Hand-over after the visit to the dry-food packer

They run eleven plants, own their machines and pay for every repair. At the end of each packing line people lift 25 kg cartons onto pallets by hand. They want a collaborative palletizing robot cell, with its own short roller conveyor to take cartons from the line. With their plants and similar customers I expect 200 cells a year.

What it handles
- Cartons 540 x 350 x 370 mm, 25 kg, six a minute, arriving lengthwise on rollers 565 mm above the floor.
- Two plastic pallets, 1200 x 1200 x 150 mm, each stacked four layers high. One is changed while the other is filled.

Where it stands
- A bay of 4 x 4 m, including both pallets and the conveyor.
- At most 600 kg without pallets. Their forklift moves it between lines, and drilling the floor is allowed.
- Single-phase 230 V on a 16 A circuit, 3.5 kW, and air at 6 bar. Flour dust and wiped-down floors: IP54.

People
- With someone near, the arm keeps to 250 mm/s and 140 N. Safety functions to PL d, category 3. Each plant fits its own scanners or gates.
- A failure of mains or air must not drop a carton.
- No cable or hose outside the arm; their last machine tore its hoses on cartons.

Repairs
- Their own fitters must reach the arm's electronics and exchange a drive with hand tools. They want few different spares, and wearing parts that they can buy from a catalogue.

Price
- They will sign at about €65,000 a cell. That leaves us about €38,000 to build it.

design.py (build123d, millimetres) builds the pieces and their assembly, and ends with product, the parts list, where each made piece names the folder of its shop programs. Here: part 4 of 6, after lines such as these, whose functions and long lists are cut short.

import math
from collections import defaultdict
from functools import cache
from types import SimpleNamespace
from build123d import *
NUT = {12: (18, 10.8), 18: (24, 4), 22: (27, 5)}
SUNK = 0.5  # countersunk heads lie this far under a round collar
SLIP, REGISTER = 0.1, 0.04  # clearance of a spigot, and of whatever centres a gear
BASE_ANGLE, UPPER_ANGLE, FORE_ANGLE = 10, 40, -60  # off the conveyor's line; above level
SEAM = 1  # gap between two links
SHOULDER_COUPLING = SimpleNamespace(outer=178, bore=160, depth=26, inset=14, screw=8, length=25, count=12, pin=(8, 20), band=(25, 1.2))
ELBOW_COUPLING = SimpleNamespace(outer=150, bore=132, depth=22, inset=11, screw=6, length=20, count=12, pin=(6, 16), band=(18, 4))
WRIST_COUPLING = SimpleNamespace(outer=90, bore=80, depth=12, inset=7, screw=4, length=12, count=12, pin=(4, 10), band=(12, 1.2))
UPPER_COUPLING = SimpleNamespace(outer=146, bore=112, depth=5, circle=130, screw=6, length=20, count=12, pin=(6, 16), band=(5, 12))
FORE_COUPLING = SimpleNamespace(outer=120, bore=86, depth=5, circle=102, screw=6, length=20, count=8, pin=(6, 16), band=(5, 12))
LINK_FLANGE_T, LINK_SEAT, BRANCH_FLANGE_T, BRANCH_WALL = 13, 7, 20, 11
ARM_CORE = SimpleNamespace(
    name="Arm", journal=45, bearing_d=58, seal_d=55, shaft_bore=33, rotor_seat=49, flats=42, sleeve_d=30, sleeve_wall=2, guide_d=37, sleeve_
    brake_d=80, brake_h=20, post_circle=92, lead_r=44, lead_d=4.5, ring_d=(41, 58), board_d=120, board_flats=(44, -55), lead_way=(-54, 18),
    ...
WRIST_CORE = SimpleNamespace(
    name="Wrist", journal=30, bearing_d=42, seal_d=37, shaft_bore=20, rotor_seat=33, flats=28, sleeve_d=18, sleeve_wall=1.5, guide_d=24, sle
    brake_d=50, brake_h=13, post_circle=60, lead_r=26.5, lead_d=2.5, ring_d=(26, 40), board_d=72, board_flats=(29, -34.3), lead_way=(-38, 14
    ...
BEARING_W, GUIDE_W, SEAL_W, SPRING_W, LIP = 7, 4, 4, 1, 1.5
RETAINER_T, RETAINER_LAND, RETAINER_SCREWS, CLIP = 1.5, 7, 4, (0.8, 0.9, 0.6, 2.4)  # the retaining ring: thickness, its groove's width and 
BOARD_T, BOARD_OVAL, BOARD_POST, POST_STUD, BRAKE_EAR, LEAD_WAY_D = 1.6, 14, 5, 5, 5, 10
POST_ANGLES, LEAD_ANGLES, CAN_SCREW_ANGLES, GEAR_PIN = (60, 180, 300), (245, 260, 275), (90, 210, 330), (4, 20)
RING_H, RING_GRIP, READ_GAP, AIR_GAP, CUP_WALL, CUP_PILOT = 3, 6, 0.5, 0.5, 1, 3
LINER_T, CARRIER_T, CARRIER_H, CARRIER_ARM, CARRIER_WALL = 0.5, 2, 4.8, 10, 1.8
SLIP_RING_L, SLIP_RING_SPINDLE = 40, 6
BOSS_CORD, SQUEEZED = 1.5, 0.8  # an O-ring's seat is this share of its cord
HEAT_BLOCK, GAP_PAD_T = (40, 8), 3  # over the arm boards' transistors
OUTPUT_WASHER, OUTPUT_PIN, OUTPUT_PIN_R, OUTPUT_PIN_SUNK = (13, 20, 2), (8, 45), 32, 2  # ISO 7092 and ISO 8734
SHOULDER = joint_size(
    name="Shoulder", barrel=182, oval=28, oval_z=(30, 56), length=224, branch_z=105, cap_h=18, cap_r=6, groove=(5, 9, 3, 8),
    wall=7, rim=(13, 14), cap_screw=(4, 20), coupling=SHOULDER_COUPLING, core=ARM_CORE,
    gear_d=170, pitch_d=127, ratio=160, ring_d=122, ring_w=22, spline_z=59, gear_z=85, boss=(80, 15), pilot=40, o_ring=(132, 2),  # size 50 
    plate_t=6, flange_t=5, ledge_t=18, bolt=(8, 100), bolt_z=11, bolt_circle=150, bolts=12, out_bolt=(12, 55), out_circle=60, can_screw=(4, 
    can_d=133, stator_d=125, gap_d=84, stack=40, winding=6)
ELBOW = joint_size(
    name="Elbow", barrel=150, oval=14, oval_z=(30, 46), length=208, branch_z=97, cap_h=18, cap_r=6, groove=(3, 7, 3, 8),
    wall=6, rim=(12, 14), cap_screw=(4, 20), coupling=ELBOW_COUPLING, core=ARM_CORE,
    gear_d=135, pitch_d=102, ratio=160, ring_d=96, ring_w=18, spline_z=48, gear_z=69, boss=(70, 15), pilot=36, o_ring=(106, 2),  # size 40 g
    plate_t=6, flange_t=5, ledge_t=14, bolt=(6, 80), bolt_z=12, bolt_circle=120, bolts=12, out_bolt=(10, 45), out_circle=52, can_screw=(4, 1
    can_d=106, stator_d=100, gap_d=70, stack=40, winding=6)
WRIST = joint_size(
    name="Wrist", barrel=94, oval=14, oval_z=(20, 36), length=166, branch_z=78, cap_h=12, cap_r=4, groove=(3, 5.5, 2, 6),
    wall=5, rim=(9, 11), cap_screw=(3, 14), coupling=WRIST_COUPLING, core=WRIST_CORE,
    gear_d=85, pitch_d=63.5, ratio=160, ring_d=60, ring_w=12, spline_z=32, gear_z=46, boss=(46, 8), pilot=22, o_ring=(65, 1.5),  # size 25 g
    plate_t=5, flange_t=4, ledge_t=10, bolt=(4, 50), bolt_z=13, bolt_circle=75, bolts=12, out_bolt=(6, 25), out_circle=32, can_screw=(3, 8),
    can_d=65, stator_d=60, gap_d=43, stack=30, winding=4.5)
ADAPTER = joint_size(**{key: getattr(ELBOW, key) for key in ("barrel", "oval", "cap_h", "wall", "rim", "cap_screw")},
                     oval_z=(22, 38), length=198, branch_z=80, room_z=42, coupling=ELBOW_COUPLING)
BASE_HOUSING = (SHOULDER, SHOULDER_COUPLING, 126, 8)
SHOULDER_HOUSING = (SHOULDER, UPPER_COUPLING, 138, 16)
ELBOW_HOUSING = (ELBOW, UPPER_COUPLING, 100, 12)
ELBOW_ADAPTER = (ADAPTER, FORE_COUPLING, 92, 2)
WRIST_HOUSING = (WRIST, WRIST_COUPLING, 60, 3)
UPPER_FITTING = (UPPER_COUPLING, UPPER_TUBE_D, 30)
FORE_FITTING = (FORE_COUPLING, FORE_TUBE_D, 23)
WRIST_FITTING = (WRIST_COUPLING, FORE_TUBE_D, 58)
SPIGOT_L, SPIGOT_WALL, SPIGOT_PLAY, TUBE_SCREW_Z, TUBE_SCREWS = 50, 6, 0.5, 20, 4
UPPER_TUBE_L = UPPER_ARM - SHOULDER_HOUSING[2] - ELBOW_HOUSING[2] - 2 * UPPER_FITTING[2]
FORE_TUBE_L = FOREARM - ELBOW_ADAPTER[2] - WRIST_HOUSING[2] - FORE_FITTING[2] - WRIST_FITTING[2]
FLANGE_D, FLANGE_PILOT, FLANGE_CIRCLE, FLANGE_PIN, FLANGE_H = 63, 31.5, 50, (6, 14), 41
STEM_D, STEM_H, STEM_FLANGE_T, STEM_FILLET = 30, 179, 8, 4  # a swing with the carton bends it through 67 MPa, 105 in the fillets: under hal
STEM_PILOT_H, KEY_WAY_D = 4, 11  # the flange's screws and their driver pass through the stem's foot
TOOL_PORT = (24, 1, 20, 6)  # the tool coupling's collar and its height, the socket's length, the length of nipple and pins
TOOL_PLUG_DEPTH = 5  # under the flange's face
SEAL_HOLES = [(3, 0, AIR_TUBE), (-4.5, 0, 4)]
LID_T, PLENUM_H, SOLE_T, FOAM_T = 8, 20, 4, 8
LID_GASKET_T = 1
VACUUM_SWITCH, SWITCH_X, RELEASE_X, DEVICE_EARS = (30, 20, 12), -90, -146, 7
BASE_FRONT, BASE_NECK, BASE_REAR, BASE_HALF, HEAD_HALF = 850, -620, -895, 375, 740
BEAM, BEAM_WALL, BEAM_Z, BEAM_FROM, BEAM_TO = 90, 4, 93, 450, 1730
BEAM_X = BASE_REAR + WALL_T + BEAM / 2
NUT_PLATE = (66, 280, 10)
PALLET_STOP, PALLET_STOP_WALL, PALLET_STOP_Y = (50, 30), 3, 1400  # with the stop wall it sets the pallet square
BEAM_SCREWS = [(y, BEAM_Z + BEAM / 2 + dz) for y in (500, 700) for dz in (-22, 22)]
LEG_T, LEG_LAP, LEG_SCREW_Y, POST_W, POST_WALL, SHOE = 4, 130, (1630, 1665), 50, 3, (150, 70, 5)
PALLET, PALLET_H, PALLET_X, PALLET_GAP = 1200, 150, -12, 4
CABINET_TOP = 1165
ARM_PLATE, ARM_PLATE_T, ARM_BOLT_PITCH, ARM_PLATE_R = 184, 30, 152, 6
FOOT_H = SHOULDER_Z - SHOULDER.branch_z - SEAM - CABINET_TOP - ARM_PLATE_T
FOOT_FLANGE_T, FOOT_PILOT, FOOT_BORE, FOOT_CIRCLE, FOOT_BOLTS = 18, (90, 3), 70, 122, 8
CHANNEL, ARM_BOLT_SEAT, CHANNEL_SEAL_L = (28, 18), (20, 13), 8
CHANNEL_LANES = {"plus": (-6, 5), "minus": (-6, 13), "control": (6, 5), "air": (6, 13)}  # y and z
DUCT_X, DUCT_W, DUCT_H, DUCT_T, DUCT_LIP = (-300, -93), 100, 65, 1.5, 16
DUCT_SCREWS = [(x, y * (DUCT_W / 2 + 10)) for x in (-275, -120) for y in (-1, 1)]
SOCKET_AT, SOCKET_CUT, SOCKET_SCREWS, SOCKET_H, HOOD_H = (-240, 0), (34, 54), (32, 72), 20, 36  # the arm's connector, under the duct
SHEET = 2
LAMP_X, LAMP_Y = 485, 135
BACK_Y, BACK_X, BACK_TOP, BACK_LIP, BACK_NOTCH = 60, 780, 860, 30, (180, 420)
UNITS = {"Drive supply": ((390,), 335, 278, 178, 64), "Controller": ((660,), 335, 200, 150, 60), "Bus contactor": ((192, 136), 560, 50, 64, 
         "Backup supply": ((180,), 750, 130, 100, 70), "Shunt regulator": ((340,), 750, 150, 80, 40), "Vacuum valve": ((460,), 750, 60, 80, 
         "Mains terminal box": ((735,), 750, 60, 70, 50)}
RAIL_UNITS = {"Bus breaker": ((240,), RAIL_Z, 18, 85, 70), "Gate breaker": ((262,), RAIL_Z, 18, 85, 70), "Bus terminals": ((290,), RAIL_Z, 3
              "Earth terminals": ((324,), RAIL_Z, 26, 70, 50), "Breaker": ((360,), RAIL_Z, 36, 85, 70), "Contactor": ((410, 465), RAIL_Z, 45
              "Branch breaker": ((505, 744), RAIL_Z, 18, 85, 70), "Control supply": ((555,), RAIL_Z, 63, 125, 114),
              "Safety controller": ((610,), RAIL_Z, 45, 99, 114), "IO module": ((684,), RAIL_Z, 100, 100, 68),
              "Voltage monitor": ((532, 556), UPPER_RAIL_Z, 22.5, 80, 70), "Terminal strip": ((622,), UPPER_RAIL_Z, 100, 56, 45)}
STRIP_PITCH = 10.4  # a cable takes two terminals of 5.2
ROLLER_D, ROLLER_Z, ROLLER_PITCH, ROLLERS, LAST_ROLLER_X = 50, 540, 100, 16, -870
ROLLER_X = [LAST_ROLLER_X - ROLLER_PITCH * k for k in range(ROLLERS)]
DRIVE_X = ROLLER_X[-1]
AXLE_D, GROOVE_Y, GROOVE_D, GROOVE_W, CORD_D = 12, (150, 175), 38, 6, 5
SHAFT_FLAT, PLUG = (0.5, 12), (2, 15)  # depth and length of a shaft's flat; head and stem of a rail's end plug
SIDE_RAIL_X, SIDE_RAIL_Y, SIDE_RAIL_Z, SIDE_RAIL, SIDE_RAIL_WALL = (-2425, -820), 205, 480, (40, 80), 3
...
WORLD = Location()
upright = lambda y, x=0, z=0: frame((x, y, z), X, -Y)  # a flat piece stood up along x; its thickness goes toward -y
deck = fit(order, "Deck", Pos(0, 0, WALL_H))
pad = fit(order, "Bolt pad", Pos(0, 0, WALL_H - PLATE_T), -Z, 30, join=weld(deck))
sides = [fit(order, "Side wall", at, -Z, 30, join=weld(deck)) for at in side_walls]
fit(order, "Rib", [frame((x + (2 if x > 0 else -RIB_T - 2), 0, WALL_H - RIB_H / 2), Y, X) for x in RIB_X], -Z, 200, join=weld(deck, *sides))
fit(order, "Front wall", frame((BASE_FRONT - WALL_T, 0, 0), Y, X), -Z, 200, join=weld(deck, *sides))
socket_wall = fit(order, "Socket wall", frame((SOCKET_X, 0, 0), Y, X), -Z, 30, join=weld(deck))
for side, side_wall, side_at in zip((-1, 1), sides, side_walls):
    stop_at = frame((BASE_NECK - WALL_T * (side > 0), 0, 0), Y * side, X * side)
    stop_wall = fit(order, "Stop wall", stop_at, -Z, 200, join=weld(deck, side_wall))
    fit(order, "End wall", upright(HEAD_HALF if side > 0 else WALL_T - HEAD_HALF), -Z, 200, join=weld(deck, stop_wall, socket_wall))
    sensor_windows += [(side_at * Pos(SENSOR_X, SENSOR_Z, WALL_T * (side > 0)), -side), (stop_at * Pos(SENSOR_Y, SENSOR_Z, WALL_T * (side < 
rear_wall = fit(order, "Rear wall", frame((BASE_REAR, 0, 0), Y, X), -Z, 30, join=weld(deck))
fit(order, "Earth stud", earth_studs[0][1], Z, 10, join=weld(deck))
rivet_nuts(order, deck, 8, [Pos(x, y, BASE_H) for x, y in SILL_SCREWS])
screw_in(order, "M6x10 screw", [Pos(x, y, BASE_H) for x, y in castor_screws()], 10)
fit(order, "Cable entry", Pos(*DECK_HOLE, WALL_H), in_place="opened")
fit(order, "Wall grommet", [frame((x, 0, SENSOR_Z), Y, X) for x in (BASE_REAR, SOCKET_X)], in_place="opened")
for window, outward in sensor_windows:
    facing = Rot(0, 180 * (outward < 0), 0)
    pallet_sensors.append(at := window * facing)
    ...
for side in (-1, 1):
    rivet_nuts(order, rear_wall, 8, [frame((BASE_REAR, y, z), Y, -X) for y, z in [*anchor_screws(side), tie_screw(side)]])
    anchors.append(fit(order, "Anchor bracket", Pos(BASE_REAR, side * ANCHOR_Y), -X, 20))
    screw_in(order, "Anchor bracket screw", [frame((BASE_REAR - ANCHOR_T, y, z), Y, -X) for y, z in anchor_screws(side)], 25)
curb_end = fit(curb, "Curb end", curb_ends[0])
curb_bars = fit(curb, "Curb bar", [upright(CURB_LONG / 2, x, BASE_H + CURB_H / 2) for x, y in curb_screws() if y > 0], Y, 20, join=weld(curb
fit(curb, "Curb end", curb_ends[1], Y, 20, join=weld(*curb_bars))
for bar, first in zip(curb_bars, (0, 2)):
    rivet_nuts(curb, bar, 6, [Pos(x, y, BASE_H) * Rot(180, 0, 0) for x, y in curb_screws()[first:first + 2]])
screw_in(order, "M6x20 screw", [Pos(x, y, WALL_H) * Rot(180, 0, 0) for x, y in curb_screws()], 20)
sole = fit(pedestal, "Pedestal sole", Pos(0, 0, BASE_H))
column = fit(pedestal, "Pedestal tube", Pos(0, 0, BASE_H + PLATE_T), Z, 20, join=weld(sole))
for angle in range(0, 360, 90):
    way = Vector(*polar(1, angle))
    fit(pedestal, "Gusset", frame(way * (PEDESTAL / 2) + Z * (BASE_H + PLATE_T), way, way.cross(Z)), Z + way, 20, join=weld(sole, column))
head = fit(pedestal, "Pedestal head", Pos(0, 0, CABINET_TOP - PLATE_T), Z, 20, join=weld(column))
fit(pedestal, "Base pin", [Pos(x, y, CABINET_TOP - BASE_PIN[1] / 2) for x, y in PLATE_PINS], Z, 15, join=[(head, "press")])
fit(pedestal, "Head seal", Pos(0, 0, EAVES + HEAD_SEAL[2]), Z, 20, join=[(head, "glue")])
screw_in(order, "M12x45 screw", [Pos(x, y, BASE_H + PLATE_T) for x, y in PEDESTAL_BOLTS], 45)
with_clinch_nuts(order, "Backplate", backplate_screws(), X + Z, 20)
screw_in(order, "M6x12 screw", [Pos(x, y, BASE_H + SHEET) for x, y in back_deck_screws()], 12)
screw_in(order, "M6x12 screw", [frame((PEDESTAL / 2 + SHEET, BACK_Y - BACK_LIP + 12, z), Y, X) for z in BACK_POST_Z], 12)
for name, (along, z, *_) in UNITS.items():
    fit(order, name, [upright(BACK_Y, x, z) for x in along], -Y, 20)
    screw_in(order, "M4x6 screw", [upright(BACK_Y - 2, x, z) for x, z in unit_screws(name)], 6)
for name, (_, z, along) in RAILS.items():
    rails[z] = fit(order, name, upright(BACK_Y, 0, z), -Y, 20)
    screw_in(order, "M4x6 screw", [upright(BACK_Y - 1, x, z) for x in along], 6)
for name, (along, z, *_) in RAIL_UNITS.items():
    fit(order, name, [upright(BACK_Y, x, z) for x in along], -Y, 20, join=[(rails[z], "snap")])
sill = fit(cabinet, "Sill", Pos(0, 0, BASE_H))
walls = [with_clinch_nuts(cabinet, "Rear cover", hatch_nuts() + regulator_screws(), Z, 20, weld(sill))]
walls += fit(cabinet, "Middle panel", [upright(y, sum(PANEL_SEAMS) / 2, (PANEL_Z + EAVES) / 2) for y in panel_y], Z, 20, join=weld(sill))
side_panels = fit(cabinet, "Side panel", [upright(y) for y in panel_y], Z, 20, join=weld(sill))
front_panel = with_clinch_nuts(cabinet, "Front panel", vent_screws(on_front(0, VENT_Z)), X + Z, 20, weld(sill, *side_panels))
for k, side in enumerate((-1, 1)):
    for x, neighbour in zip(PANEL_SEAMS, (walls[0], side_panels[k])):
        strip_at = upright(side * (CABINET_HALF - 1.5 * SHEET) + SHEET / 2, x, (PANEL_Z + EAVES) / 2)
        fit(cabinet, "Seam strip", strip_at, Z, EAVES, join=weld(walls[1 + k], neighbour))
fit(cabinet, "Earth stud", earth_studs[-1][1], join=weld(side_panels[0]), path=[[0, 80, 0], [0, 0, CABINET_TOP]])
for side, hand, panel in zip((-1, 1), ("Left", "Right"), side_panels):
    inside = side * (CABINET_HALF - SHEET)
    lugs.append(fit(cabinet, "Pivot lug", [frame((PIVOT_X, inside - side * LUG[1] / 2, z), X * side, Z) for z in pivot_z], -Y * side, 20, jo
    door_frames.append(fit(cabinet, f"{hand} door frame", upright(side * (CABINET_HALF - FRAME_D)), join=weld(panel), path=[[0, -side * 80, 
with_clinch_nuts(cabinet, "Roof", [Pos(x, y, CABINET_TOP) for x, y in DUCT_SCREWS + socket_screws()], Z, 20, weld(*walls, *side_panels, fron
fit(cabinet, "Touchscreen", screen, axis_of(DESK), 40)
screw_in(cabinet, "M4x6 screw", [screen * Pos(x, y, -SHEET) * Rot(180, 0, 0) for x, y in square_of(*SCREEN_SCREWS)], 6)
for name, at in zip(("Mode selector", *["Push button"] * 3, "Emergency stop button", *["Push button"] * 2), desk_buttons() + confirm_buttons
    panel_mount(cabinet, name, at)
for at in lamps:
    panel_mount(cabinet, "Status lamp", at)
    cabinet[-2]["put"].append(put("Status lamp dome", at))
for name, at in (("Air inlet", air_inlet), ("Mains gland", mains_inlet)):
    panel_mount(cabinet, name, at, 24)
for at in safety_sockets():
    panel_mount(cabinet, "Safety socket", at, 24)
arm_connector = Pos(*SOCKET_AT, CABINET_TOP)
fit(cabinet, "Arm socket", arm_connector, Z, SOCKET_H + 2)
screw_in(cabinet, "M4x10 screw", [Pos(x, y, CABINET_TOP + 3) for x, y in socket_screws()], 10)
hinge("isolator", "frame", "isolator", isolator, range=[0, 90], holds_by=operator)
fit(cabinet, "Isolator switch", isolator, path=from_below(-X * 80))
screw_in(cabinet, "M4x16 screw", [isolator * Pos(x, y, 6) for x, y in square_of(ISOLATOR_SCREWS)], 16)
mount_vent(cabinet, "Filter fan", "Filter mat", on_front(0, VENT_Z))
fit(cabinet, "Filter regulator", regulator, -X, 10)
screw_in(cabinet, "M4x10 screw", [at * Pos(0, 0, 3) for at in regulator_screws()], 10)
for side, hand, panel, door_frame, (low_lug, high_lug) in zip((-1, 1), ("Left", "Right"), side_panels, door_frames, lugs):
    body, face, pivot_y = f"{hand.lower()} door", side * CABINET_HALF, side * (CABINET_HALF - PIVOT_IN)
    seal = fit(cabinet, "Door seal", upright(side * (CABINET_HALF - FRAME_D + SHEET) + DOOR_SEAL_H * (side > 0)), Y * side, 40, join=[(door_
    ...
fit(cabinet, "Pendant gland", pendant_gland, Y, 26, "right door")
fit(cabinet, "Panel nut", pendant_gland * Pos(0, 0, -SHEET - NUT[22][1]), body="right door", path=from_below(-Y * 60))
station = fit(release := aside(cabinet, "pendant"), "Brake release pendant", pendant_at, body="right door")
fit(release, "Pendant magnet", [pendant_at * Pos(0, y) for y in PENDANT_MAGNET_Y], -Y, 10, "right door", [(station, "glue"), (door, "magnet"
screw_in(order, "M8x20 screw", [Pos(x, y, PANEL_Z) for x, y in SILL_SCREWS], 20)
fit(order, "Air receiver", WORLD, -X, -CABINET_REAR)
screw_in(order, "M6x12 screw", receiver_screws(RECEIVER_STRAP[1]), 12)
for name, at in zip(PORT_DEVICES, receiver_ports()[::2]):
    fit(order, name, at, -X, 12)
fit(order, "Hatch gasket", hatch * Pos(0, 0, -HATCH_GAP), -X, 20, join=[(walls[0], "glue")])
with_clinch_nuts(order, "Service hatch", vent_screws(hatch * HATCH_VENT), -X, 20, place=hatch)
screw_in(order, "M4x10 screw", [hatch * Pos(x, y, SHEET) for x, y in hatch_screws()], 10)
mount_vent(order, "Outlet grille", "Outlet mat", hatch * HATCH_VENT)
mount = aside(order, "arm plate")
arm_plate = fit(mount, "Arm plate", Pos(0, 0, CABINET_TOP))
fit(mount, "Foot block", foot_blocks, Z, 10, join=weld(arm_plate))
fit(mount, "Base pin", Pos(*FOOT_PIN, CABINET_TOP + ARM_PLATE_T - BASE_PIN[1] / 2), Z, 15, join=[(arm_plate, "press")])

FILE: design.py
fit(mount, "Channel seal", frame((2 - ARM_PLATE / 2, 0, CABINET_TOP + CHANNEL[1] / 2), Y, X), -Z, 25, join=[(arm_plate, "glue")])
step(order, ["@arm plate"], Z, 15)
screw_in(order, "M12x40 screw", [Pos(x, y, CABINET_TOP + ARM_PLATE_T - ARM_BOLT_SEAT[1]) for x, y in square_of(ARM_BOLT_PITCH)], 55)
fit(order, "Arm plug", arm_connector, Z, 15)
fit(order, "Cable duct", Pos(0, 0, CABINET_TOP), Z, 60)
screw_in(order, "M4x6 screw", [Pos(x, y, CABINET_TOP + DUCT_T) for x, y in DUCT_SCREWS], 6)
foot = Pos(0, 0, CABINET_TOP + ARM_PLATE_T + FOOT_H)
arm_foot = fit(order, "Foot", foot, Z, 20)
screw_in(order, "M12x40 screw", [foot * at for at in circle_of(FOOT_CIRCLE, FOOT_BOLTS, FOOT_FLANGE_T - FOOT_H)], 106)

REACH, ACROSS = Vector(*polar(1, 180 - BASE_ANGLE)), Vector(*polar(1, 270 - BASE_ANGLE))
UPPER, FORE = (REACH * math.cos(math.radians(a)) + Z * math.sin(math.radians(a)) for a in (UPPER_ANGLE, FORE_ANGLE))
modules = {}


def pin_spigot(steps, c, collar_at, host, body):
    """The pin that clocks a spigot in the collar at this place."""
    at = collar_at * (Pos(c.circle / 2, 0, c.pin[1] / 2) * Rot(180, 0, 0) if flanged(c) else key_place(c, c.bore - 2 * key_depth(c)))
    fit(steps, "{}x{} coupling pin".format(*c.pin), at, axis_of(at), c.pin[1], body, [(host, "press")])

def couple(steps, c, at, host, body, band_name):
    """The screws of the host's collar at this place, and the band over its seam."""
    if flanged(c):
        for side in (-1, 1):
            half = [at * place for place in circle_of(c.circle, c.count, LINK_SEAT) if place.position.Y * side > 0]
            fit(steps, "Link screw", half, body=body, path=[list(axis_of(at) * 3 * c.length), list(Plane(at).y_dir * side * c.outer)])
    else:
        screw_in(steps, f"M{c.screw}x{c.length} coupling screw", [at * place for place in coupling_places(c, c.outer - 2 * SUNK)], c.length, body)
    fit(steps, band_name, at, body=body, join=[(host, "press")], in_place="opened")  # stretched over the link


def motor_unit(steps, joint, s, at, body, spin):
    """Motor, rotor line and wave generator, pressed and screwed together on the bench, where both ends of the shaft are free."""
    n, c, up = s.name, s.core.name, axis_of(at)
    on = lambda z: at * Pos(0, 0, z)
    bearing = lambda some, z: step(some, [put(f"{c} rotor bearing inner ring", on(z), spin), put(f"{c} rotor bearing outer ring", on(z), body)], up, 45)[0]
    motor = aside(steps, f"{joint} motor")
    can = fit(motor, f"{n} motor can", at, body=body)
    coil = fit(motor, f"{n} stator", at, -up, s.can_z - s.gear_z, body, [(can, "glue")])
    fit(motor, f"{c} wave spring", on(s.rear_z + BEARING_W), -up, s.can_z - s.gear_z, body)
    front = aside(motor, f"{joint} bearing plate")
    end_plate = fit(front, f"{n} bearing plate", at, body=body)
    fit(front, "Gear pin", at * Pos(s.bolt_circle / 2, 0, s.gear_z - gear_pin_out(s)), up, GEAR_PIN[1], body, [(end_plate, "press")])
    fixed_ring = bearing(front, s.front_z)
    fit(front, f"{c} retainer", on(s.retainer_z), up, 10, body)
    screw_in(front, "Retainer screw", [at * p for p in retainer_places(s.core, s.retainer_z + RETAINER_T)], 6, body)
    line = aside(front, f"{joint} rotor line")
    shaft = fit(line, f"{n} rotor shaft", at, body=spin)
    fit(line, f"{c} sleeve seal", on(s.spline_z + 1), -up, 10, spin, [(shaft, "press")])
    magnets = fit(line, f"{n} rotor", at, -up, s.rear_z - s.spline_z, spin, [(shaft, "glue")])
    joins.extend([inner, shaft, "press"] for inner in (fixed_ring, bearing(line, s.rear_z)))
    step(front, [f"@{joint} rotor line"], up, s.stack_z - s.spline_z + 5)
    fit(front, f"{c} retaining ring", on(s.front_z), body=spin, in_place="wound")
    fit(front, f"{c} shaft seal", on(s.seal_z), -up, s.front_z - s.spline_z, body, [(end_plate, "press")])
    generator = fit(front, f"{n} wave generator", at, -up, s.gear_z - s.spline_z, spin, [(shaft, "press")])
    step(motor, [f"@{joint} bearing plate"], -up, s.shaft_z - s.gear_z + 5)
    screw_in(motor, "M{}x{} can screw".format(*s.can_screw), [at * p for p in can_screw_places(s, s.ledge_z - SUNK)], s.can_screw[1], body)
    step(steps, [f"@{joint} motor"], -up, s.shaft_z + 5)
    return shaft, [coil, magnets], generator


def module(joint, s, housing_name, at, out, body, out_body):
    """Builds one joint aside, and leaves it open for the harness. at: its housing; out: its output side, turned to suit the collar that takes it."""
    core, n, c, up, spin = s.core, s.name, s.core.name, axis_of(at), f"{joint} rotor"
    on = lambda z: at * Pos(0, 0, z)
    steps = aside(order, joint)
    case = fit(steps, housing_name, at, body=body)
    shaft, motor, generator = motor_unit(steps, joint, s, at, body, spin)
    fit(steps, f"{n} gear O-ring", on(s.gear_z + s.o_seat / 2), -up, s.gear_z + 5, body)
    _, cup = step(steps, [put(f"{n} circular spline", at, body), put(f"{n} flexspline", out, out_body)], -up, s.gear_z + 5)
    fit(steps, f"{c} sleeve O-ring", on(s.ring_w - CUP_PILOT + core.sleeve_cord / 2), -up, s.ring_w + 5, out_body)
    output = aside(steps, f"{joint} output bearing")
    outer, _ = step(output, [put(f"{n} output bearing outer ring", at, body), put(f"{n} output bearing inner ring", out, out_body)])
    fit(output, f"{n} gear O-ring", on(s.spline_z - s.o_seat / 2), up, 10, body)
    fit(output, f"{n} boss O-ring", on(s.ring_w - SQUEEZED * BOSS_CORD / 2), up, s.spline_z, out_body)
    fit(output, f"{n} output seal", on(2), -up, 10, body, [(outer, "press")])
    step(steps, [f"@{joint} output bearing"], -up, s.spline_z + 5)
    screw_in(steps, f"{n} gear screw", [at * p for p in circle_of(s.bolt_circle, s.bolts, s.bolt_z, down=True)], s.bolt[1] + s.bolt_z, body)
    centre = aside(steps, f"{joint} hub")
    flange = fit(centre, f"{n} hub", out, body=out_body)
    pin_spigot(centre, s.coupling, out * Pos(0, 0, -SEAM), flange, out_body)
    sleeve = fit(centre, f"{n} cable sleeve", out, up, s.ring_w - s.hub_z, out_body, [(flange, "press")])
    pin_at = out * sleeve_pin_place(s, sleeve_bore(core) + 2 * SLIP)
    fit(centre, f"{n} sleeve pin", pin_at, axis_of(pin_at), s.coupling.bore / 2, out_body, [(flange, "press"), (sleeve, "press")])
    if s is SHOULDER:
        fit(centre, "Output pin", [out * p for p in output_pin_places(s.hub_z + OUTPUT_PIN_SUNK)], up, s.reader_z + 20, out_body, [(flange, "press")])
    step(steps, [f"@{joint} hub"], -up, s.reader_z + 5)
    heads = [out * p for p in output_screw_places(s, s.hub_z, down=True)]
    if s is SHOULDER:
        fit(steps, "Output washer", heads, -up, 20, out_body)
        heads = [p * Pos(0, 0, OUTPUT_WASHER[2]) for p in heads]
    screw_in(steps, f"{n} output screw", heads, s.out_bolt[1] + 12, out_body)
    lift, guide_at = s.top - s.can_z + 10, on(s.shaft_z - GUIDE_W)
    posts = lambda name, z: fit(steps, name, [at * Pos(*p) for p in post_places(core, z)], up, lift, body)
    cushion = fit(steps, f"{c} guide O-ring", on(s.shaft_z - GUIDE_W / 2), up, lift, out_body)
    inner, outer = step(steps, [put(f"{c} guide bearing inner ring", guide_at, out_body), put(f"{c} guide bearing outer ring", guide_at, spin)], up, lift)
    joins.extend([[inner, cushion, "press"], [outer, shaft, "glue"]])
    step(steps, [put(f"{n} brake", on(s.can_z), body), put(f"{n} brake disc", on(s.can_z), spin)], up, lift)
    posts(f"{c} brake post", s.can_z + BRAKE_EAR)
    fit(steps, f"{c} motor encoder ring", on(s.reader_z), up, lift, spin, [(shaft, "glue")])
    fit(steps, f"{c} output encoder ring", on(s.reader_z), up, lift, out_body, [(sleeve, "glue")])
    fit(steps, f"{c} encoder", on(s.reader_z), up, lift, body)
    posts("Board post", s.reader_z + BOARD_T)
    carrier = fit(steps, f"{c} harness carrier", on(s.reader_z + BOARD_T), up, lift, body)
    if out_body == "tool":
        union = step(steps, [put("Slip ring", on(sleeve_end(s)), out_body), put("Slip ring spindle", on(sleeve_end(s)), body)], up, lift + SLIP_RING_L)
        joins.extend([half, seat, "glue"] for half, seat in zip(union, (sleeve, carrier)))
    else:
        fit(steps, f"{n} sleeve liner", out, up, s.top - s.hub_z + 5, out_body)
        fit(steps, f"{n} harness grip", on(s.reader_z + BOARD_T), up, lift, body, [(carrier, "press")])
    fit(steps, f"{c} driver board", on(s.board_z), up, lift, body)
    posts("M3x5 screw", s.board_z + BOARD_T)
    hinge(spin, body, spin, at)
    modules[joint] = SimpleNamespace(s=s, at=at, out=out, case=case, body=body, out_body=out_body, motor=motor, gear=[generator, cup])


def close(steps, s, name, at, body, case, cooled=None):
    """Gasket, cap and screws. cooled: the joint whose board gives its heat to this cap."""
    up = axis_of(at)
    fit(steps, f"{name} cap gasket", at * Pos(0, 0, s.top), up, 20, body, [(case, "glue")])
    if cooled:
        lid, block_at = aside(steps, f"{cooled} cap"), at * Pos(*s.core.bridge, cap_ceiling(s) - HEAT_BLOCK_L)
        cover = fit(lid, f"{name} cap", at * Pos(0, 0, s.top), body=body)
        heat_block = fit(lid, "Heat block", block_at, -up, 15, body, [(cover, "glue")])
        fit(lid, "Gap pad", block_at * Pos(0, 0, -GAP_PAD_T), -up, 10, body, [(heat_block, "glue")])
        step(steps, [f"@{cooled} cap"], up, 30)
    else:
        fit(steps, f"{name} cap", at * Pos(0, 0, s.top), up, 20, body)
    screw_in(steps, "M{}x{} cap screw".format(*s.cap_screw), [at * Pos(*p) for p in cap_screw_places(s, s.top + cap_seat(s))], 25, body)


def plug_joint(joint, s, housing_name, host, collar_at, branch, body, out_body, band_name):
    """A joint whose hub goes into a collar that is there already."""
    out = collar_at * Pos(0, 0, SEAM)
    at = frame(out.position, branch, axis_of(out))
    module(joint, s, housing_name, at, out, body, out_body)
    step(order, [f"@{joint}"], axis_of(out), 40)
    couple(order, s.coupling, collar_at, host, out_body, band_name)
    return at


def link(name, collar_at, length, ends, body):
    """A tube with its two fittings, put into the collar at this place; gives the place of the collar at its far end."""
    (near_name, (near_coupling, diameter, near_neck)), (far_name, (far_coupling, _, far_neck)) = ends
    steps, way, tube_at = aside(order, name), axis_of(collar_at), collar_at * Pos(0, 0, near_neck)
    far = tube_at * Pos(0, 0, length + far_neck) * Rot(180, 0, 0)
    tube = fit(steps, name, tube_at, body=body)
    for end, c, at in ((near_name, near_coupling, collar_at), (far_name, far_coupling, far)):
        pin_spigot(steps, c, at, fit(steps, end, at, -axis_of(at), SPIGOT_L + 5, body, [(tube, "glue")]), body)
    screw_in(steps, "M4x10 tube screw", [tube_at * p for p in tube_screw_places(diameter - 2 * SUNK, length)], 10, body)
    step(order, [f"@{name}"], way, 30)
    return far


def behind(collar_at, casting):
    """Where a housing stands whose branch ends at this collar."""
    return collar_at * branch_collar(casting[0], casting[2]).inverse()


def collar_of(at, casting):
    return at * branch_collar(casting[0], casting[2])


j1 = plug_joint("J1", SHOULDER, "Base housing", arm_foot, foot, ACROSS, "turret", "frame", "Foot band")
j2 = plug_joint("J2", SHOULDER, "Shoulder housing", modules["J1"].case, collar_of(j1, BASE_HOUSING), UPPER, "upper arm", "turret", "Shoulder band")
shoulder_collar = collar_of(j2, SHOULDER_HOUSING)
elbow_collar = link("Upper arm tube", shoulder_collar, UPPER_TUBE_L, [("Upper arm fitting", UPPER_FITTING)] * 2, "upper arm")
couple(order, UPPER_COUPLING, shoulder_collar, modules["J2"].case, "upper arm", "Upper arm band")
j3 = behind(elbow_collar, ELBOW_HOUSING)
adapter = frame(spot(j3, z=-SEAM), FORE, -ACROSS)
module("J3", ELBOW, "Elbow housing", j3, adapter * END_COLLAR * Pos(0, 0, SEAM), "upper arm", "forearm")
step(order, ["@J3"], UPPER, 30)
couple(order, UPPER_COUPLING, elbow_collar, modules["J3"].case, "upper arm", "Upper arm band")
elbow_adapter = fit(order, "Elbow adapter", adapter, -ACROSS, 30, "forearm")
couple(order, ELBOW_COUPLING, adapter * END_COLLAR, elbow_adapter, "forearm", "Elbow band")
fore_collar = collar_of(adapter, ELBOW_ADAPTER)
wrist_collar = link("Forearm tube", fore_collar, FORE_TUBE_L, [("Forearm fitting", FORE_FITTING), ("Wrist fitting", WRIST_FITTING)], "forearm")
couple(order, FORE_COUPLING, fore_collar, elbow_adapter, "forearm", "Forearm band")
j4 = behind(wrist_collar, WRIST_HOUSING)
j5_collar = frame(spot(j4, z=-SEAM), -REACH, -ACROSS)
j5 = behind(j5_collar, WRIST_HOUSING)
j6_collar = frame(spot(j5, z=-SEAM), Z, -REACH)
j6 = behind(j6_collar, WRIST_HOUSING)
tool_collar = Pos(spot(j6, z=-SEAM))
for joint, at, held, out, body, out_body in (("J4", j4, wrist_collar, j5_collar, "forearm", "wrist 1"), ("J5", j5, j5_collar, j6_collar, "wrist 1", "wrist 2"),
                                             ("J6", j6, j6_collar, tool_collar, "wrist 2", "tool")):
    module(joint, WRIST, "Wrist housing", at, out * Pos(0, 0, SEAM), body, out_body)
    step(order, [f"@{joint}"], -axis_of(held), 20)
    couple(order, WRIST_COUPLING, held, modules[joint].case, body, "Wrist band")
tool_flange = fit(order, "Tool flange", tool_collar, -Z, 20, "tool")
couple(order, WRIST_COUPLING, tool_collar, tool_flange, "tool", "Wrist band")
flange_face = tool_collar * Pos(0, 0, -FLANGE_H)
fit(order, "Tool socket", flange_face, -Z, 30, "tool", [(tool_flange, "glue")])
# Slack turns are laid before their joint's board goes on. The harness goes from joint to joint as the arm grows, and is gripped and plugged from the cap's side; the caps come last
close(order, ADAPTER, "Elbow", adapter, "forearm", elbow_adapter)
for joint, m in modules.items():
    close(order, m.s, m.s.name, m.at, m.body, m.case, joint if m.s.core is ARM_CORE else None)

# ---- Stem and gripper: piped and wired from below while the chamber is open; later the whole tool comes off at the flange
lid_top = flange_face * Pos(0, 0, -STEM_H)
stem = aside(order, "stem")
stem_body = fit(stem, "Stem", lid_top, body="tool")
fit(stem, "Flange pin", flange_face * Pos(FLANGE_CIRCLE / 2, 0, -STEM_FLANGE_T), Z, 16, "tool", [(stem_body, "press")])
fit(stem, "Tool plug", flange_face, Z, 12, "tool", [(stem_body, "glue")])
step(order, ["@stem"], -Z, 15)
screw_in(order, "M6x20 screw", [flange_face * p for p in circle_of(FLANGE_CIRCLE, 4, -STEM_FLANGE_T, down=True)], STEM_H + 20, "tool")
lid, under_lid = aside(order, "lid"), lid_top * Pos(0, 0, -LID_T)
gripper_lid = fit(lid, "Gripper lid", under_lid, body="tool")
fit(lid, "Lid seal", lid_top, Z, 10, "tool", [(gripper_lid, "press")])
for name, (x, size, _) in GRIPPER_DEVICES.items():
    fit(lid, name, under_lid * Pos(x, 0) * Rot(180, 0, 0), -Z, 10, "tool")
    screw_in(lid, "M3x8 screw", [under_lid * Pos(*p, -3) * Rot(180, 0, 0) for p in ear_places(x, size)], 8, "tool")
step(order, ["@lid"], -Z, 10)
screw_in(order, "M6x16 screw", [under_lid * Pos(x, y) * Rot(180, 0, 0) for x, y in stem_foot_screws()], 16, "tool")
chamber, sole_face = aside(order, "chamber"), under_lid * Pos(0, 0, -SQUEEZED * LID_GASKET_T - PLENUM_H - SOLE_T)
gripper_frame = fit(chamber, "Gripper frame", sole_face * Pos(0, 0, SOLE_T), body="tool")
gripper_sole = fit(chamber, "Gripper sole", sole_face, -Z, 10, "tool", [(gripper_frame, "glue")])
suction_pad = fit(chamber, "Suction pad", sole_face * Pos(0, 0, -FOAM_T), -Z, 10, "tool", [(gripper_sole, "glue")])
fit(chamber, "Lid gasket", under_lid * Pos(0, 0, -(1 + SQUEEZED) * LID_GASKET_T / 2), Z, 10, "tool")
step(order, ["@chamber"], -Z, 25)
screw_in(order, "M4x16 gripper screw", [lid_top * Pos(x, y) for x, y in gripper_screws()], 16, "tool")

# Axis, the link before it and after it, its angle in the pose, its travel each way, speed, rated and peak torque.
# Torque is the motor's at the board's current, times the ratio, at 70 % efficiency. The controller holds the peaks under the gears' repeated peak,
# and the power of all axes together under 2.7 kW: J1 and J2 give their rated torque up to 100 degrees a second, and weaken their field above that.
# The safety controller keeps the arm off the cabinet, which J2 and J3 can reach within their travel, and out of the operator's place at the desk.
AXES = [("J1", "frame", "turret", -BASE_ANGLE, 180, 120, 880, 1400), ("J2", "turret", "upper arm", 90 - UPPER_ANGLE, 180, 120, 880, 1400),
        ("J3", "upper arm", "forearm", UPPER_ANGLE - FORE_ANGLE, 160, 140, 420, 780), ("J4", "forearm", "wrist 1", -FORE_ANGLE, 180, 180, 120, 220),
        ("J5", "wrist 1", "wrist 2", 0, 180, 180, 120, 220), ("J6", "wrist 2", "tool", 0, 360, 180, 120, 220)]
for number, (joint, on, moves, angle, travel, speed, rated, peak) in enumerate(AXES):
    m = modules[joint]
    hinge(joint, on, moves, m.at, range=[-travel - angle, travel - angle])
    joints.insert(number, joints.pop())
    drives.append({"joint": joint, "by": m.motor, "rated": rated, "peak": peak, "speed": speed, "brake": True})
    couples.append({"follows": f"{joint} rotor", "drive": joint, "ratio": m.s.ratio * (1 if m.body == moves else -1), "between": m.gear, "unit": True})

# ---- Stop beams
shoes = []
for side, name in ((-1, "Left beam"), (1, "Right beam")):
    beam = aside(order, name)
    tube = fit(beam, name, frame((BEAM_X, side * BEAM_FROM, BEAM_Z + BEAM / 2), -X * side, Y * side))
    inside = (BEAM_X - BEAM / 2 + BEAM_WALL, side * (BEAM_FROM + NUT_PLATE[1] / 2), BEAM_Z + BEAM / 2)
    fit(beam, "Nut plate", frame(inside, -Z * side, X), -Y * side, NUT_PLATE[1] + 5, join=weld(tube))
    fit(beam, "Pallet stop", frame((BEAM_X + BEAM / 2, side * PALLET_STOP_Y, BEAM_Z + 2 * BEAM_WALL + PALLET_STOP[1] / 2), Y, X), X, 10, join=weld(tube))
    rivet_nuts(beam, tube, 8, [Pos(BEAM_X, side * y, BEAM_Z + BEAM) for y in LEG_SCREW_Y])
    step(order, [f"@{name}"], Y * side, HEAD_HALF - BEAM_FROM + 10)
    screw_in(order, "M10x20 screw", [frame((BASE_REAR, side * y, z), Y, -X) for y, z in BEAM_SCREWS], 20)
    leg, end = aside(order, f"{name} leg"), frame((BEAM_X, side * BEAM_TO, 0), -X * side, Z)
    shoes.append(fit(leg, "Beam shoe", Pos(BEAM_X - 25, side * (BEAM_TO - POST_W / 2 + 8), 0)))
    post = fit(leg, "Beam post", end * Pos(0, POST_W / 2 - 1.5 * LEG_T, SHOE[2]), Z, 10, join=weld(shoes[-1]))
    fit(leg, "Beam leg", end, Z, 10, join=weld(shoes[-1], post))
    step(order, [f"@{name} leg"], Y * side, LEG_LAP + 10)
    screw_in(order, "M8x20 screw", [Pos(BEAM_X, side * y, BEAM_Z + BEAM + LEG_T) for y in LEG_SCREW_Y], 20)

# ---- Conveyor
conveyor = aside(order, "conveyor")
leg_at = lambda x, side, z: Pos(x, side * SIDE_RAIL_MID, z)
legs = {(LEG_X[0], -1): fit(conveyor, "Conveyor leg", leg_at(LEG_X[0], -1, LEG_Z))}
long_tie = lambda side: frame((LEG_X[0] + LEG[0] / 2, side * SIDE_RAIL_MID, TIE_Z + TIE / 2), Y, X)
tie = fit(conveyor, "Long tie", long_tie(-1), X, 10, join=weld(legs[LEG_X[0], -1]))
legs[LEG_X[1], -1] = fit(conveyor, "Conveyor leg", leg_at(LEG_X[1], -1, LEG_Z), X, 10, join=weld(tie))
cross_ties = [fit(conveyor, "Cross tie", upright(SIDE_RAIL_Y, x, TIE_Z + TIE / 2), Y, 10, join=weld(legs[x, -1])) for x in LEG_X]
for x, cross_tie in zip(LEG_X, cross_ties):
    legs[x, 1] = fit(conveyor, "Conveyor leg", leg_at(x, 1, LEG_Z), Y, 10, join=weld(cross_tie))
fit(conveyor, "Long tie", long_tie(1), Y, 50, join=weld(*[legs[x, 1] for x in LEG_X]))
tray = fit(conveyor, "Cable tray", Pos(sum(LEG_X) / 2, 0, TIE_Z + TIE), Z, 10, join=weld(*cross_ties))
tray_stud = Pos(*TRAY_EARTH, TIE_Z + TIE + SHEET)
fit(conveyor, "Earth stud", tray_stud, Z, 300, join=weld(tray))
for (x, side), leg in legs.items():
    fit(conveyor, "Leg cap", leg_at(x, side, SIDE_RAIL_Z - LEG_CAP[1]), Z, 10, join=weld(leg))
    fit(conveyor, "Leg sole", leg_at(x, side, LEG_Z - LEG_FOOT_T), -Z, 10, join=weld(leg))
for side in (-1, 1):
    fit(conveyor, "Leg tie", frame((BASE_REAR - LEG_TIE_T, *tie_screw(side)), Y * side, X), X, 10, join=weld(legs[LEG_X[1], side]))
feet = []
for x, side in legs:
    foot_set = aside(conveyor, f"foot {len(feet) + 1}")
    feet.append(fit(foot_set, "Levelling foot", leg_at(x, side, 0)))
    fit(foot_set, "Lock nut", leg_at(x, side, LEG_Z - LEG_FOOT_T - NUT[12][1]), Z, 70)
    step(conveyor, [f"@foot {len(feet)}"], -Z, 60)


def mount_rail(name, side, outer_screws, way, travel):
    """A side rail with its nuts and plugs, screwed onto its two legs."""
    steps, middle = aside(conveyor, name), (side * SIDE_RAIL_MID, SIDE_RAIL_Z + SIDE_RAIL[1] / 2)
    under = [leg_at(x, side, SIDE_RAIL_Z) * Rot(180, 0, 0) for x in leg_cap_screws()]
    tube = fit(steps, name, frame((SIDE_RAIL_X[0], *middle), Y, X))
    rivet_nuts(steps, tube, 6, under + [leg_at(x, side, SIDE_RAIL_TOP) for x in guide_screws()] + [frame((x, side * SIDE_RAIL_OUT, z), X, Y * side) for x, z in outer_screws])
    for x, out in zip(SIDE_RAIL_X, (-X, X)):
        fit(steps, "Rail plug", frame((x, *middle), Y, out), out, PLUG[1] + 2, join=[(tube, "press")])
    step(conveyor, [f"@{name}"], way, travel)
    screw_in(conveyor, "M6x16 screw", [at * Pos(0, 0, LEG_CAP[1]) for at in under], 16)


mount_rail("Near rail", -1, block_screws() + MOTOR_PLATE_SCREWS, Z, 10)
roller_at = lambda x: frame((x, 0, ROLLER_Z), X, Y)
shells = []
for k, x in enumerate(ROLLER_X[:-1], 1):
    shells.append(step(conveyor, [put("Roller", roller_at(x), f"roller {k}"), put("Roller axle", roller_at(x))], Y, 15)[0])
    hinge(f"roller {k}", "frame", f"roller {k}", roller_at(x))
driven = f"roller {ROLLERS}"
live = aside(conveyor, "drive roller")
drive_shaft = fit(live, "Drive shaft", roller_at(DRIVE_X), body=driven)
shells.append(fit(live, "Drive roller", roller_at(DRIVE_X), Y, 480, driven, [(drive_shaft, "press")]))
step(conveyor, ["@drive roller"], Y, 100)
hinge(driven, "frame", driven, roller_at(DRIVE_X))
for k, x in reversed(list(enumerate(ROLLER_X[:-1], 1))):
    belt = fit(conveyor, "Roller belt", roller_at(x - ROLLER_PITCH / 2) * Pos(0, 0, GROOVE_Y[k % 2]), in_place="wound")
    couples.append({"follows": f"roller {k}", "drive": f"roller {k + 1}", "between": [shells[k], shells[k - 1]], "belt": belt})
mount_rail("Far rail", 1, block_screws() + eye_screws(), Y, 70)
plate_y = -SIDE_RAIL_OUT - MOTOR_PLATE_T
fit(conveyor, "Motor plate", upright(-SIDE_RAIL_OUT), -Y, 55)
screw_in(conveyor, "M6x16 screw", [upright(plate_y, x, z) for x, z in MOTOR_PLATE_SCREWS], 16)
for at in (upright(plate_y, DRIVE_X, ROLLER_Z), frame((DRIVE_X, SIDE_RAIL_OUT, ROLLER_Z), X, Y)):
    _, insert = step(conveyor, [put("Flange bearing", at), put("Flange bearing insert", at, driven)], axis_of(at), 50)
    joins.append([insert, drive_shaft, "press"])  # the insert grips by two set screws of its own
    screw_in(conveyor, "M6x25 screw", [at * Pos(side * BLOCK_SCREWS / 2, 0, 6) for side in (-1, 1)], 25)
motor_at = upright(-SIDE_RAIL_OUT, *MOTOR_AT)
conveyor_motor = step(conveyor, [put("Conveyor gearmotor", motor_at), put("Conveyor gearmotor shaft", motor_at, "conveyor")], Y, 60)

screw_in(conveyor, "M6x16 screw", [motor_at * Pos(x, y, MOTOR_PLATE_T) for x, y in square_of(MOTOR_SCREWS)], 16)
hinge("conveyor", "frame", "conveyor", frame(motor_at.position, X, Y))
drives.append({"joint": "conveyor", "by": conveyor_motor, "rated": 6, "peak": 9, "speed": 720, "brake": True})
pulleys = []
for body, (x, z) in (("conveyor", MOTOR_AT), (driven, (DRIVE_X, ROLLER_Z))):
    pulleys.append(fit(conveyor, "Pulley", upright(-PULLEY_Y, x, z), -Y, 30, body))
    screw_in(conveyor, "Pulley set screw", [upright(-PULLEY_Y, x, z) * pulley_screw_place(AXLE_D / 2 - SHAFT_FLAT[0] + 8)], 8, body)
BELT_SPAN = Vector(DRIVE_X - MOTOR_AT[0], 0, ROLLER_Z - MOTOR_AT[1])
belt = fit(conveyor, "Drive belt", frame(Vector(MOTOR_AT[0], -PULLEY_Y - PULLEY_W / 2, MOTOR_AT[1]) + BELT_SPAN / 2, BELT_SPAN, Y), in_place="wound")
couples.insert(len(AXES), {"follows": driven, "drive": "conveyor", "between": pulleys, "belt": belt})
fit(conveyor, "Guard post", [upright(plate_y, x, z) for x, z in GUARD_POSTS], -Y, 10)
fit(conveyor, "Belt guard", upright(plate_y - GUARD_D), -Y, 55)
screw_in(conveyor, "M5x8 screw", [upright(plate_y - GUARD_D, x, z) for x, z in GUARD_POSTS], 8)
for side in (-1, 1):
    fit(conveyor, "Side guide", frame((sum(GUIDE_X) / 2, side * SIDE_RAIL_Y, SIDE_RAIL_TOP), X * side, Z), Z, 10)
    screw_in(conveyor, "M6x16 guide screw", [leg_at(x, side, SIDE_RAIL_TOP + GUIDE_T) for x in guide_screws()], 16)
eye_y = SIDE_RAIL_OUT + EYE_BRACKET[2]
fit(conveyor, "Eye bracket", [upright(eye_y, x) for x in EYE_X], Y, 10)
screw_in(conveyor, "M6x16 screw", [frame((x, eye_y, z), X, Y) for x, z in eye_screws()], 16)
photo_eyes = [upright(SIDE_RAIL_OUT, x, EYE_Z) for x in EYE_X]
fit(conveyor, "Photo-eye", photo_eyes, -Y, 57)
fit(conveyor, "Sensor nut", [at * Pos(0, 0, -EYE_BRACKET[2] - NUT[18][1]) for at in photo_eyes], Y, 55)
step(order, ["@conveyor"], -X, 200)
screw_in(order, "M8x20 screw", [frame((BASE_REAR - LEG_TIE_T, *tie_screw(side)), Y, -X) for side in (-1, 1)], 20)
fit(order, "Carton", Pos(CARTON_X, 0, ROLLER_Z + ROLLER_D / 2), -X, 1600, "tool")
pallets = [fit(order, "Pallet", Pos(PALLET_X, side * (BASE_HALF + PALLET_GAP + PALLET / 2), 0), X, 1500) for side in (-1, 1)]

# ================================================================ Cables and air
#
# Rails
#   230 V 16 A   mains gland > closed terminal box > isolator > breaker C16; only the box and the isolator's shrouded inlet stay live with the isolator off.
#                Earth goes from the box to the earth terminals and their rail, and on to the studs on deck, shell, doors and conveyor
#   48 V 62 A    breaker > two contactors in series > drive supply > bus breaker C63 > two bus contactors in series > bus terminals > arm socket;
#                10 mm2 a pole up to J3, and 4 mm2 behind the 30 A fuse on J3's board; the shunt regulator, on the arm's side, takes the braking energy
#   GATE 48 V 2 A   drive supply > gate breaker C2 > safety controller > terminal strip > control cable; it alone feeds the 12 V of each board's gate drivers
#   24 V 10 A    breaker > branch breaker C6 > control supply (which feeds the fan) > backup supply > controller (which feeds the touchscreen), safety controller, I/O module,
#                and, fused at 2 A on the strip, the control cable for the boards' 5 and 3.3 V, the encoders and the tool
#   BRAKE 24 V 2 A  backup supply > safety controller > contacts of both voltage monitors > fuse on the strip > control cable; it alone feeds the six brake coils
# Loads and inputs
#   J1 and J2: motor (35 A, 56 A peak, three leads of 6 mm2), brake (0.4 A) and dual encoder: own leads to the joint's arm driver board
#   J3: motor (27 A, 50 A peak), brake (0.3 A) and dual encoder: the same
#   J4 to J6: motor (9 A, 16 A peak, three leads of 1.5 mm2), brake (0.2 A) and dual encoder: own leads to the joint's wrist driver board
#   Driver boards: plus and minus on screw terminals, and a control cable of 8 cores (24 V, 0 V, GATE, BRAKE, CAN pair, tool input and output), from board to board
#   Emergency stop button: two channels to the safety controller; stop category 1. Bus and GATE stay on while the controller ramps the arm down and stops the conveyor.
#     BRAKE is cut at standstill, at once if the ramp isn't kept, and after 0.8 s at the latest. The motors hold for 0.1 s more, until the brakes have closed;
#     only then do GATE and all four contactors drop. None of these cuts needs the boards' processors
#   Voltage monitors: one watches the bus on the arm's side of the contactors (through the 1 A fuse), one GATE at the strip. If mains, isolator, a breaker or a contactor
#     takes either away, its contact opens BRAKE in 10 ms, with no processor; the brakes close 40 ms later, and the carton sinks 5 mm at most. The safety controller latches the stop
#   Safety sockets: two take a scanner, curtain or gate for each pallet's side (protective stop and reduced speed, two channels each), one the line's stop buttons.
#     Open reduced-speed inputs mean that someone is there: the arm then keeps to 250 mm/s and 140 N, and out of that side while its pallet is changed
#   Safety controller: it reads the encoders' own checked and counted frames off the CAN pair, which the boards only pass on; a wrong or missing frame stops the arm.
#     From them it watches position and speed, and force by each gear's wind-up between the two rings against the motor's current
#   Brake release pendant: own lead to the safety controller, long enough to stand outside the arm's reach. With its key on one joint and its enabling switch held,
#     the safety controller feeds GATE and, past the monitors, BRAKE from the battery. The boards short their windings, so that a freed link only creeps,
#     and the chosen one opens its brake. BRAKE is cut if that joint passes 5 degrees a second, or if any other moves
#   Buttons, selector, lamps, pallet sensors, pressure switch, vacuum valve: own cable to the I/O module
#   Vacuum switch and release valve: through the control cable, the slip ring and the tool coupling
#   Conveyor gearmotor (230 V 0.8 A): contactors > branch breaker C6 > I/O module, which sets run, creep and brake
# Air at 6 bar
#   inlet > filter regulator > non-return valve > receiver > vacuum valve > arm socket > tube through the arm > slip ring's air passage > tool coupling > ejector in the gripper
#   The vacuum valve stays where it is without current. If the supply fails, the pressure switch has the carton set down, and the receiver drives the ejector for 15 s.
#   If the tube fails, the ejector's non-return valve shuts the chamber. Only the release valve, which is shut without current, lets air in to drop a carton.
# Twist: the harness is of torsion cable for 360 degrees a metre, and each stretch is gripped at both its boards. J1 has a slack turn in the foot, J2, J4 and J5 have one
#   round the neighbouring motor can, J3 has the forearm's length, and J6 the slip ring. A pick twists no stretch by more than 220 degrees a metre

BLACK_LEAD, GREY_LEAD, ORANGE_LEAD, EARTH_LEAD, BLUE_TUBE = "black rubber", "grey rubber", "orange rubber", "green rubber", "blue plastic"
SIGNAL_D, POWER_D, MAINS_D, BRAKE_LEAD_D, ENCODER_LEAD_D = 4, 6, 8, 2.5, 1.5
LINES = {"plus": ORANGE_LEAD, "minus": BLACK_LEAD, "control": GREY_LEAD, "air": BLUE_TUBE}
HUB_TURN, OVER_LEDGE = 22, 11  # a line turns this far before the next hub's seam, and this far over the gear's ledge
SLACK_END, SLACK_CORNERS, SLACK_BOW = 318, 8, 1.03  # a slack turn ends at this angle; its corners stand out of the gap's middle by this factor
# The middle of the harness through its slack turn in the foot, from J1's sleeve to the arm plate's channel; z is from J1's output face
FOOT_TURN = [(0, 0, 6), (0, 0, -40), (0, -50, -40), (-46, -50, -40), (-46, 46, -40), (46, 46, -40), (46, 0, -40), (-16, 0, -103), (-45, 0, -103)]


def under_cap(s, diameter):
    return cap_ceiling(s) - diameter / 2 - 0.5


def on_board(s, line, diameter, socket):
    """Where a line starts on a board: flat on its terminal, or straight up from its plug. The air tube only passes over."""
    top = s.board_z + BOARD_T
    if line in s.core.terminals:
        return [(*s.core.terminals[line], top + s.core.lug_h + diameter / 2)]
    return [(*s.core.sockets[socket], z) for z in (top, under_cap(s, diameter))] if line == "control" else []


def to_hub(m, line, diameter, terminal_name=None):
    """From the board, down the sleeve to the hub."""
    start, lane = on_board(m.s, terminal_name or line, diameter, "sleeve"), m.s.core.lanes[line]
    high = max(start[-1][2], m.s.board_z + 3.4 * diameter) if start else under_cap(m.s, diameter)
    return [(m.body, m.at, [*start, (*lane, high), (*lane, m.s.can_z - 10)]), (m.out_body, m.at, [(*lane, 6)])]


def beside_can(s, line):
    return tuple(Vector(*s.core.drops[line]).normalized() * ((s.can_d + s.barrel - 2 * s.wall) / 4))[:2]


def to_branch(m, line, diameter):
    """From the board, over its edge and down between the motor can and the wall."""
    s, drop, start = m.s, m.s.core.drops[line], on_board(m.s, line, diameter, "branch")
    high = under_cap(s, diameter)
    if line in s.core.terminals:
        start.append((*[0.6 * a + 0.4 * b for a, b in zip(start[0], drop)], high) if s.core is ARM_CORE else (*drop, start[0][2]))
    over = [] if s.core is WRIST_CORE and line in s.core.terminals else [(*drop, high)]
    under_comb = s.reader_z + BOARD_T - 0.55 * math.dist(drop, beside_can(s, line))
    return [(m.body, m.at, [*start, *over, (*drop, under_comb), (*beside_can(s, line), s.can_z + 5)])]


def slack_turn(m, line):
    """Once round the motor can, from under the comb to the branch."""
    s, (x, y) = m.s, beside_can(m.s, line)
    first, high = math.degrees(math.atan2(y, x)), s.room_z + s.core.turns[line]
    shares = [k / SLACK_CORNERS for k in range(1, SLACK_CORNERS + 1)]
    round_can = [(*polar(SLACK_BOW * math.hypot(x, y), first + (SLACK_END - first) * t), high - s.core.sink * t) for t in shares]
    return [(m.body, m.at, [(x, y, high), *round_can, *[(*end, high - s.core.sink) for end in s.core.turn_end]])]


def alongside(middle, start):
    """The corners of a line that keeps its place in a bundle."""
    ways, corners = [(b - a).normalized() for a, b in zip(middle, middle[1:])], [start]
    for corner, u, v in zip(middle[1:], ways, ways[1:]):
        corners.append(corners[-1] + u * ((corner - corners[-1]).dot(u + v) / u.dot(u + v)))
    return corners[1:]


def back(runs):
    return [(body, at, points[::-1]) for body, at, points in runs[::-1]]


def into_link(m, line):
    """Where a line turns from the housing into its tube."""
    return [(m.body, m.at, [(*beside_can(m.s, line), max(m.s.branch_z, m.s.room_z + OVER_LEDGE))])]


def before_hub(m, line, depth=HUB_TURN):
    """Where it turns into this joint's hub."""
    return [(m.out_body, m.at, [(*m.s.core.lanes[line], -SEAM - depth)])]


m1, m2, m3, m4, m5, m6 = modules.values()
for m in modules.values():
    s, core, top = m.s, m.s.core, m.s.board_z + BOARD_T
    d = core.lead_d
    for angle, (x, y) in zip(LEAD_ANGLES, phase_terminals(core)):
        hole, past = polar(core.lead_r, angle), core.board_flats[1] - d / 2 - 0.3
        cable(d, ORANGE_LEAD, (m.body, m.at, [(*hole, s.rear_z - LIP), (*hole, s.can_z + d + 1), (x, past, s.board_z - d - 1.5), (x, past, top + d + 1), (x, y, top + core.lug_h + d / 2)]))
    for d, rim, z, aside_by, socket in ((BRAKE_LEAD_D, core.brake_d, s.shaft_z - 4, 0, core.brake_plug), (ENCODER_LEAD_D, core.ring_d[1] + 2, s.reader_z + BOARD_T / 2, 2, core.reader_plug)):
        way, high = [v - aside_by for v in core.lead_way], under_cap(s, 2 * d) - 2
        start = Vector(*way).normalized() * (rim / 2)
        cable(d, GREY_LEAD, (m.body, m.at, [(start.X, start.Y, z), (*way, z), (*way, high), (*socket, high), (*socket, top)]))


def terminal(name, side, dx=0, out=20, number=0):
    """A terminal on the top (1) or bottom (-1) of a unit on the backplate."""
    along, z, _, height, _ = (UNITS | RAIL_UNITS)[name]
    return along[number] + dx, BACK_Y - out, z + side * height / 2


def strip(place, side=-1):
    """One of the nine places of the control terminal strip, from 0 at the left."""
    return terminal("Terminal strip", side, STRIP_PITCH * (place - 4), 26)


def fixed(*corners):
    return "frame", WORLD, [tuple(corner) for corner in corners]


def rise(point, z):
    return point[0], point[1], z


def jumper(diameter, finish, a, b, z):
    """Across at this height, or straight between two terminals that face each other."""
    cable(diameter, finish, fixed(a, rise(a, z), rise(b, z), b) if z else fixed(a, b))


def forward(point, z, y):
    """From a terminal to its lane in front of the units."""
    return point, rise(point, z), (point[0], y, z)


def ducted(diameter, finish, a, z_a, b, z_b, y):
    """From one terminal to another by a lane in front of the units."""
    cable(diameter, finish, fixed(*forward(a, z_a, y), *forward(b, z_b, y)[::-1]))


def from_plug(line):
    """From the arm's plug, through the duct and the arm plate and once round the foot, to the first joint."""
    (y, z), hood = CHANNEL_LANES[line], SOCKET_AT[0] + SOCKET_CUT[0] / 2 + 2
    low, in_foot = CABINET_TOP + z, alongside([j1.position + Vector(p) for p in FOOT_TURN], spot(j1, *ARM_CORE.lanes[line]))
    return fixed((hood, y, low + SOCKET_H + 5), (hood + 25, y, low + SOCKET_H + 5), (-ARM_PLATE / 2 - 25, y, low), (-ARM_PLATE / 2 + 20, y, low), *in_foot[::-1])


# ---- Harness and air tube, from the cabinet's units to the arm's socket, and from its plug to the tool coupling
thick, thin, socket_top = line_sizes(ARM_CORE), line_sizes(WRIST_CORE), STEM_PILOT_H + TOOL_PORT[1] + TOOL_PORT[2]
sources = {"plus": (terminal("Bus terminals", 1, -10, 12), 672), "minus": (terminal("Bus terminals", 1, 2, 12), 672),
           "control": (strip(0, 1), 825), "air": (terminal("Vacuum valve", 1, 0, 15), 840)}
for k, (line, (dx, dy)) in enumerate(zip(LINES, square_of(16, 20))):
    start, z = sources[line]
    lane, (x, y), high = -126 + 8 * k, (SOCKET_AT[0] + dx, SOCKET_AT[1] + dy), CABINET_TOP - 2 * SOCKET_H - 8 * (k % 2)
    cable(thick[line], LINES[line], fixed(*forward(start, z, lane), (min(start[0], LAMP_X - 40), lane, high), (x, lane, high), (x, y, high), (x, y, CABINET_TOP - SOCKET_H)))
for line, finish in LINES.items():
    d, e = thick[line], thin[line]
    hops = [(d, [from_plug(line)] + back(to_hub(m1, line, d))),
            (d, to_branch(m1, line, d) + slack_turn(m1, line) + before_hub(m2, line, SHOULDER_COUPLING.depth) + back(to_hub(m2, line, d))),
            (d, to_branch(m2, line, d) + into_link(m2, line) + into_link(m3, line) + back(to_branch(m3, line, d))),
            (e, to_hub(m3, line, e, "wrist" * (line == "plus")) + before_hub(m3, line, ADAPTER.branch_z) + into_link(m4, line) + back(to_branch(m4, line, e))),
            *[(e, to_hub(m, line, e) + before_hub(m, line) + back(to_branch(after, line, e) + slack_turn(after, line))) for m, after in ((m4, m5), (m5, m6))]]
    if line in ("control", "air"):
        (_, _, over_board), _ = to_hub(m6, line, e)
        lane = WRIST_CORE.lanes[line]
        hops.append((e, [(m6.body, m6.at, [*over_board[:-1], (*lane, WRIST.reader_z + BOARD_T + CARRIER_H)])]))
        cable(e, finish, (m6.out_body, m6.at, [(*lane, sleeve_end(WRIST) - SLIP_RING_L)]), *before_hub(m6, line, FLANGE_H - socket_top))
    for diameter, runs in [(d, [run for _, some in hops for run in some])] if line == "air" else hops:
        cable(diameter, finish, *runs)

# ---- In the gripper, from the tool coupling down the stem
(air_x, _, _), (signal_x, _, _) = SEAL_HOLES
under_plug, level, half = STEM_H - TOOL_PLUG_DEPTH, -LID_T - 9, VACUUM_SWITCH[0] / 2
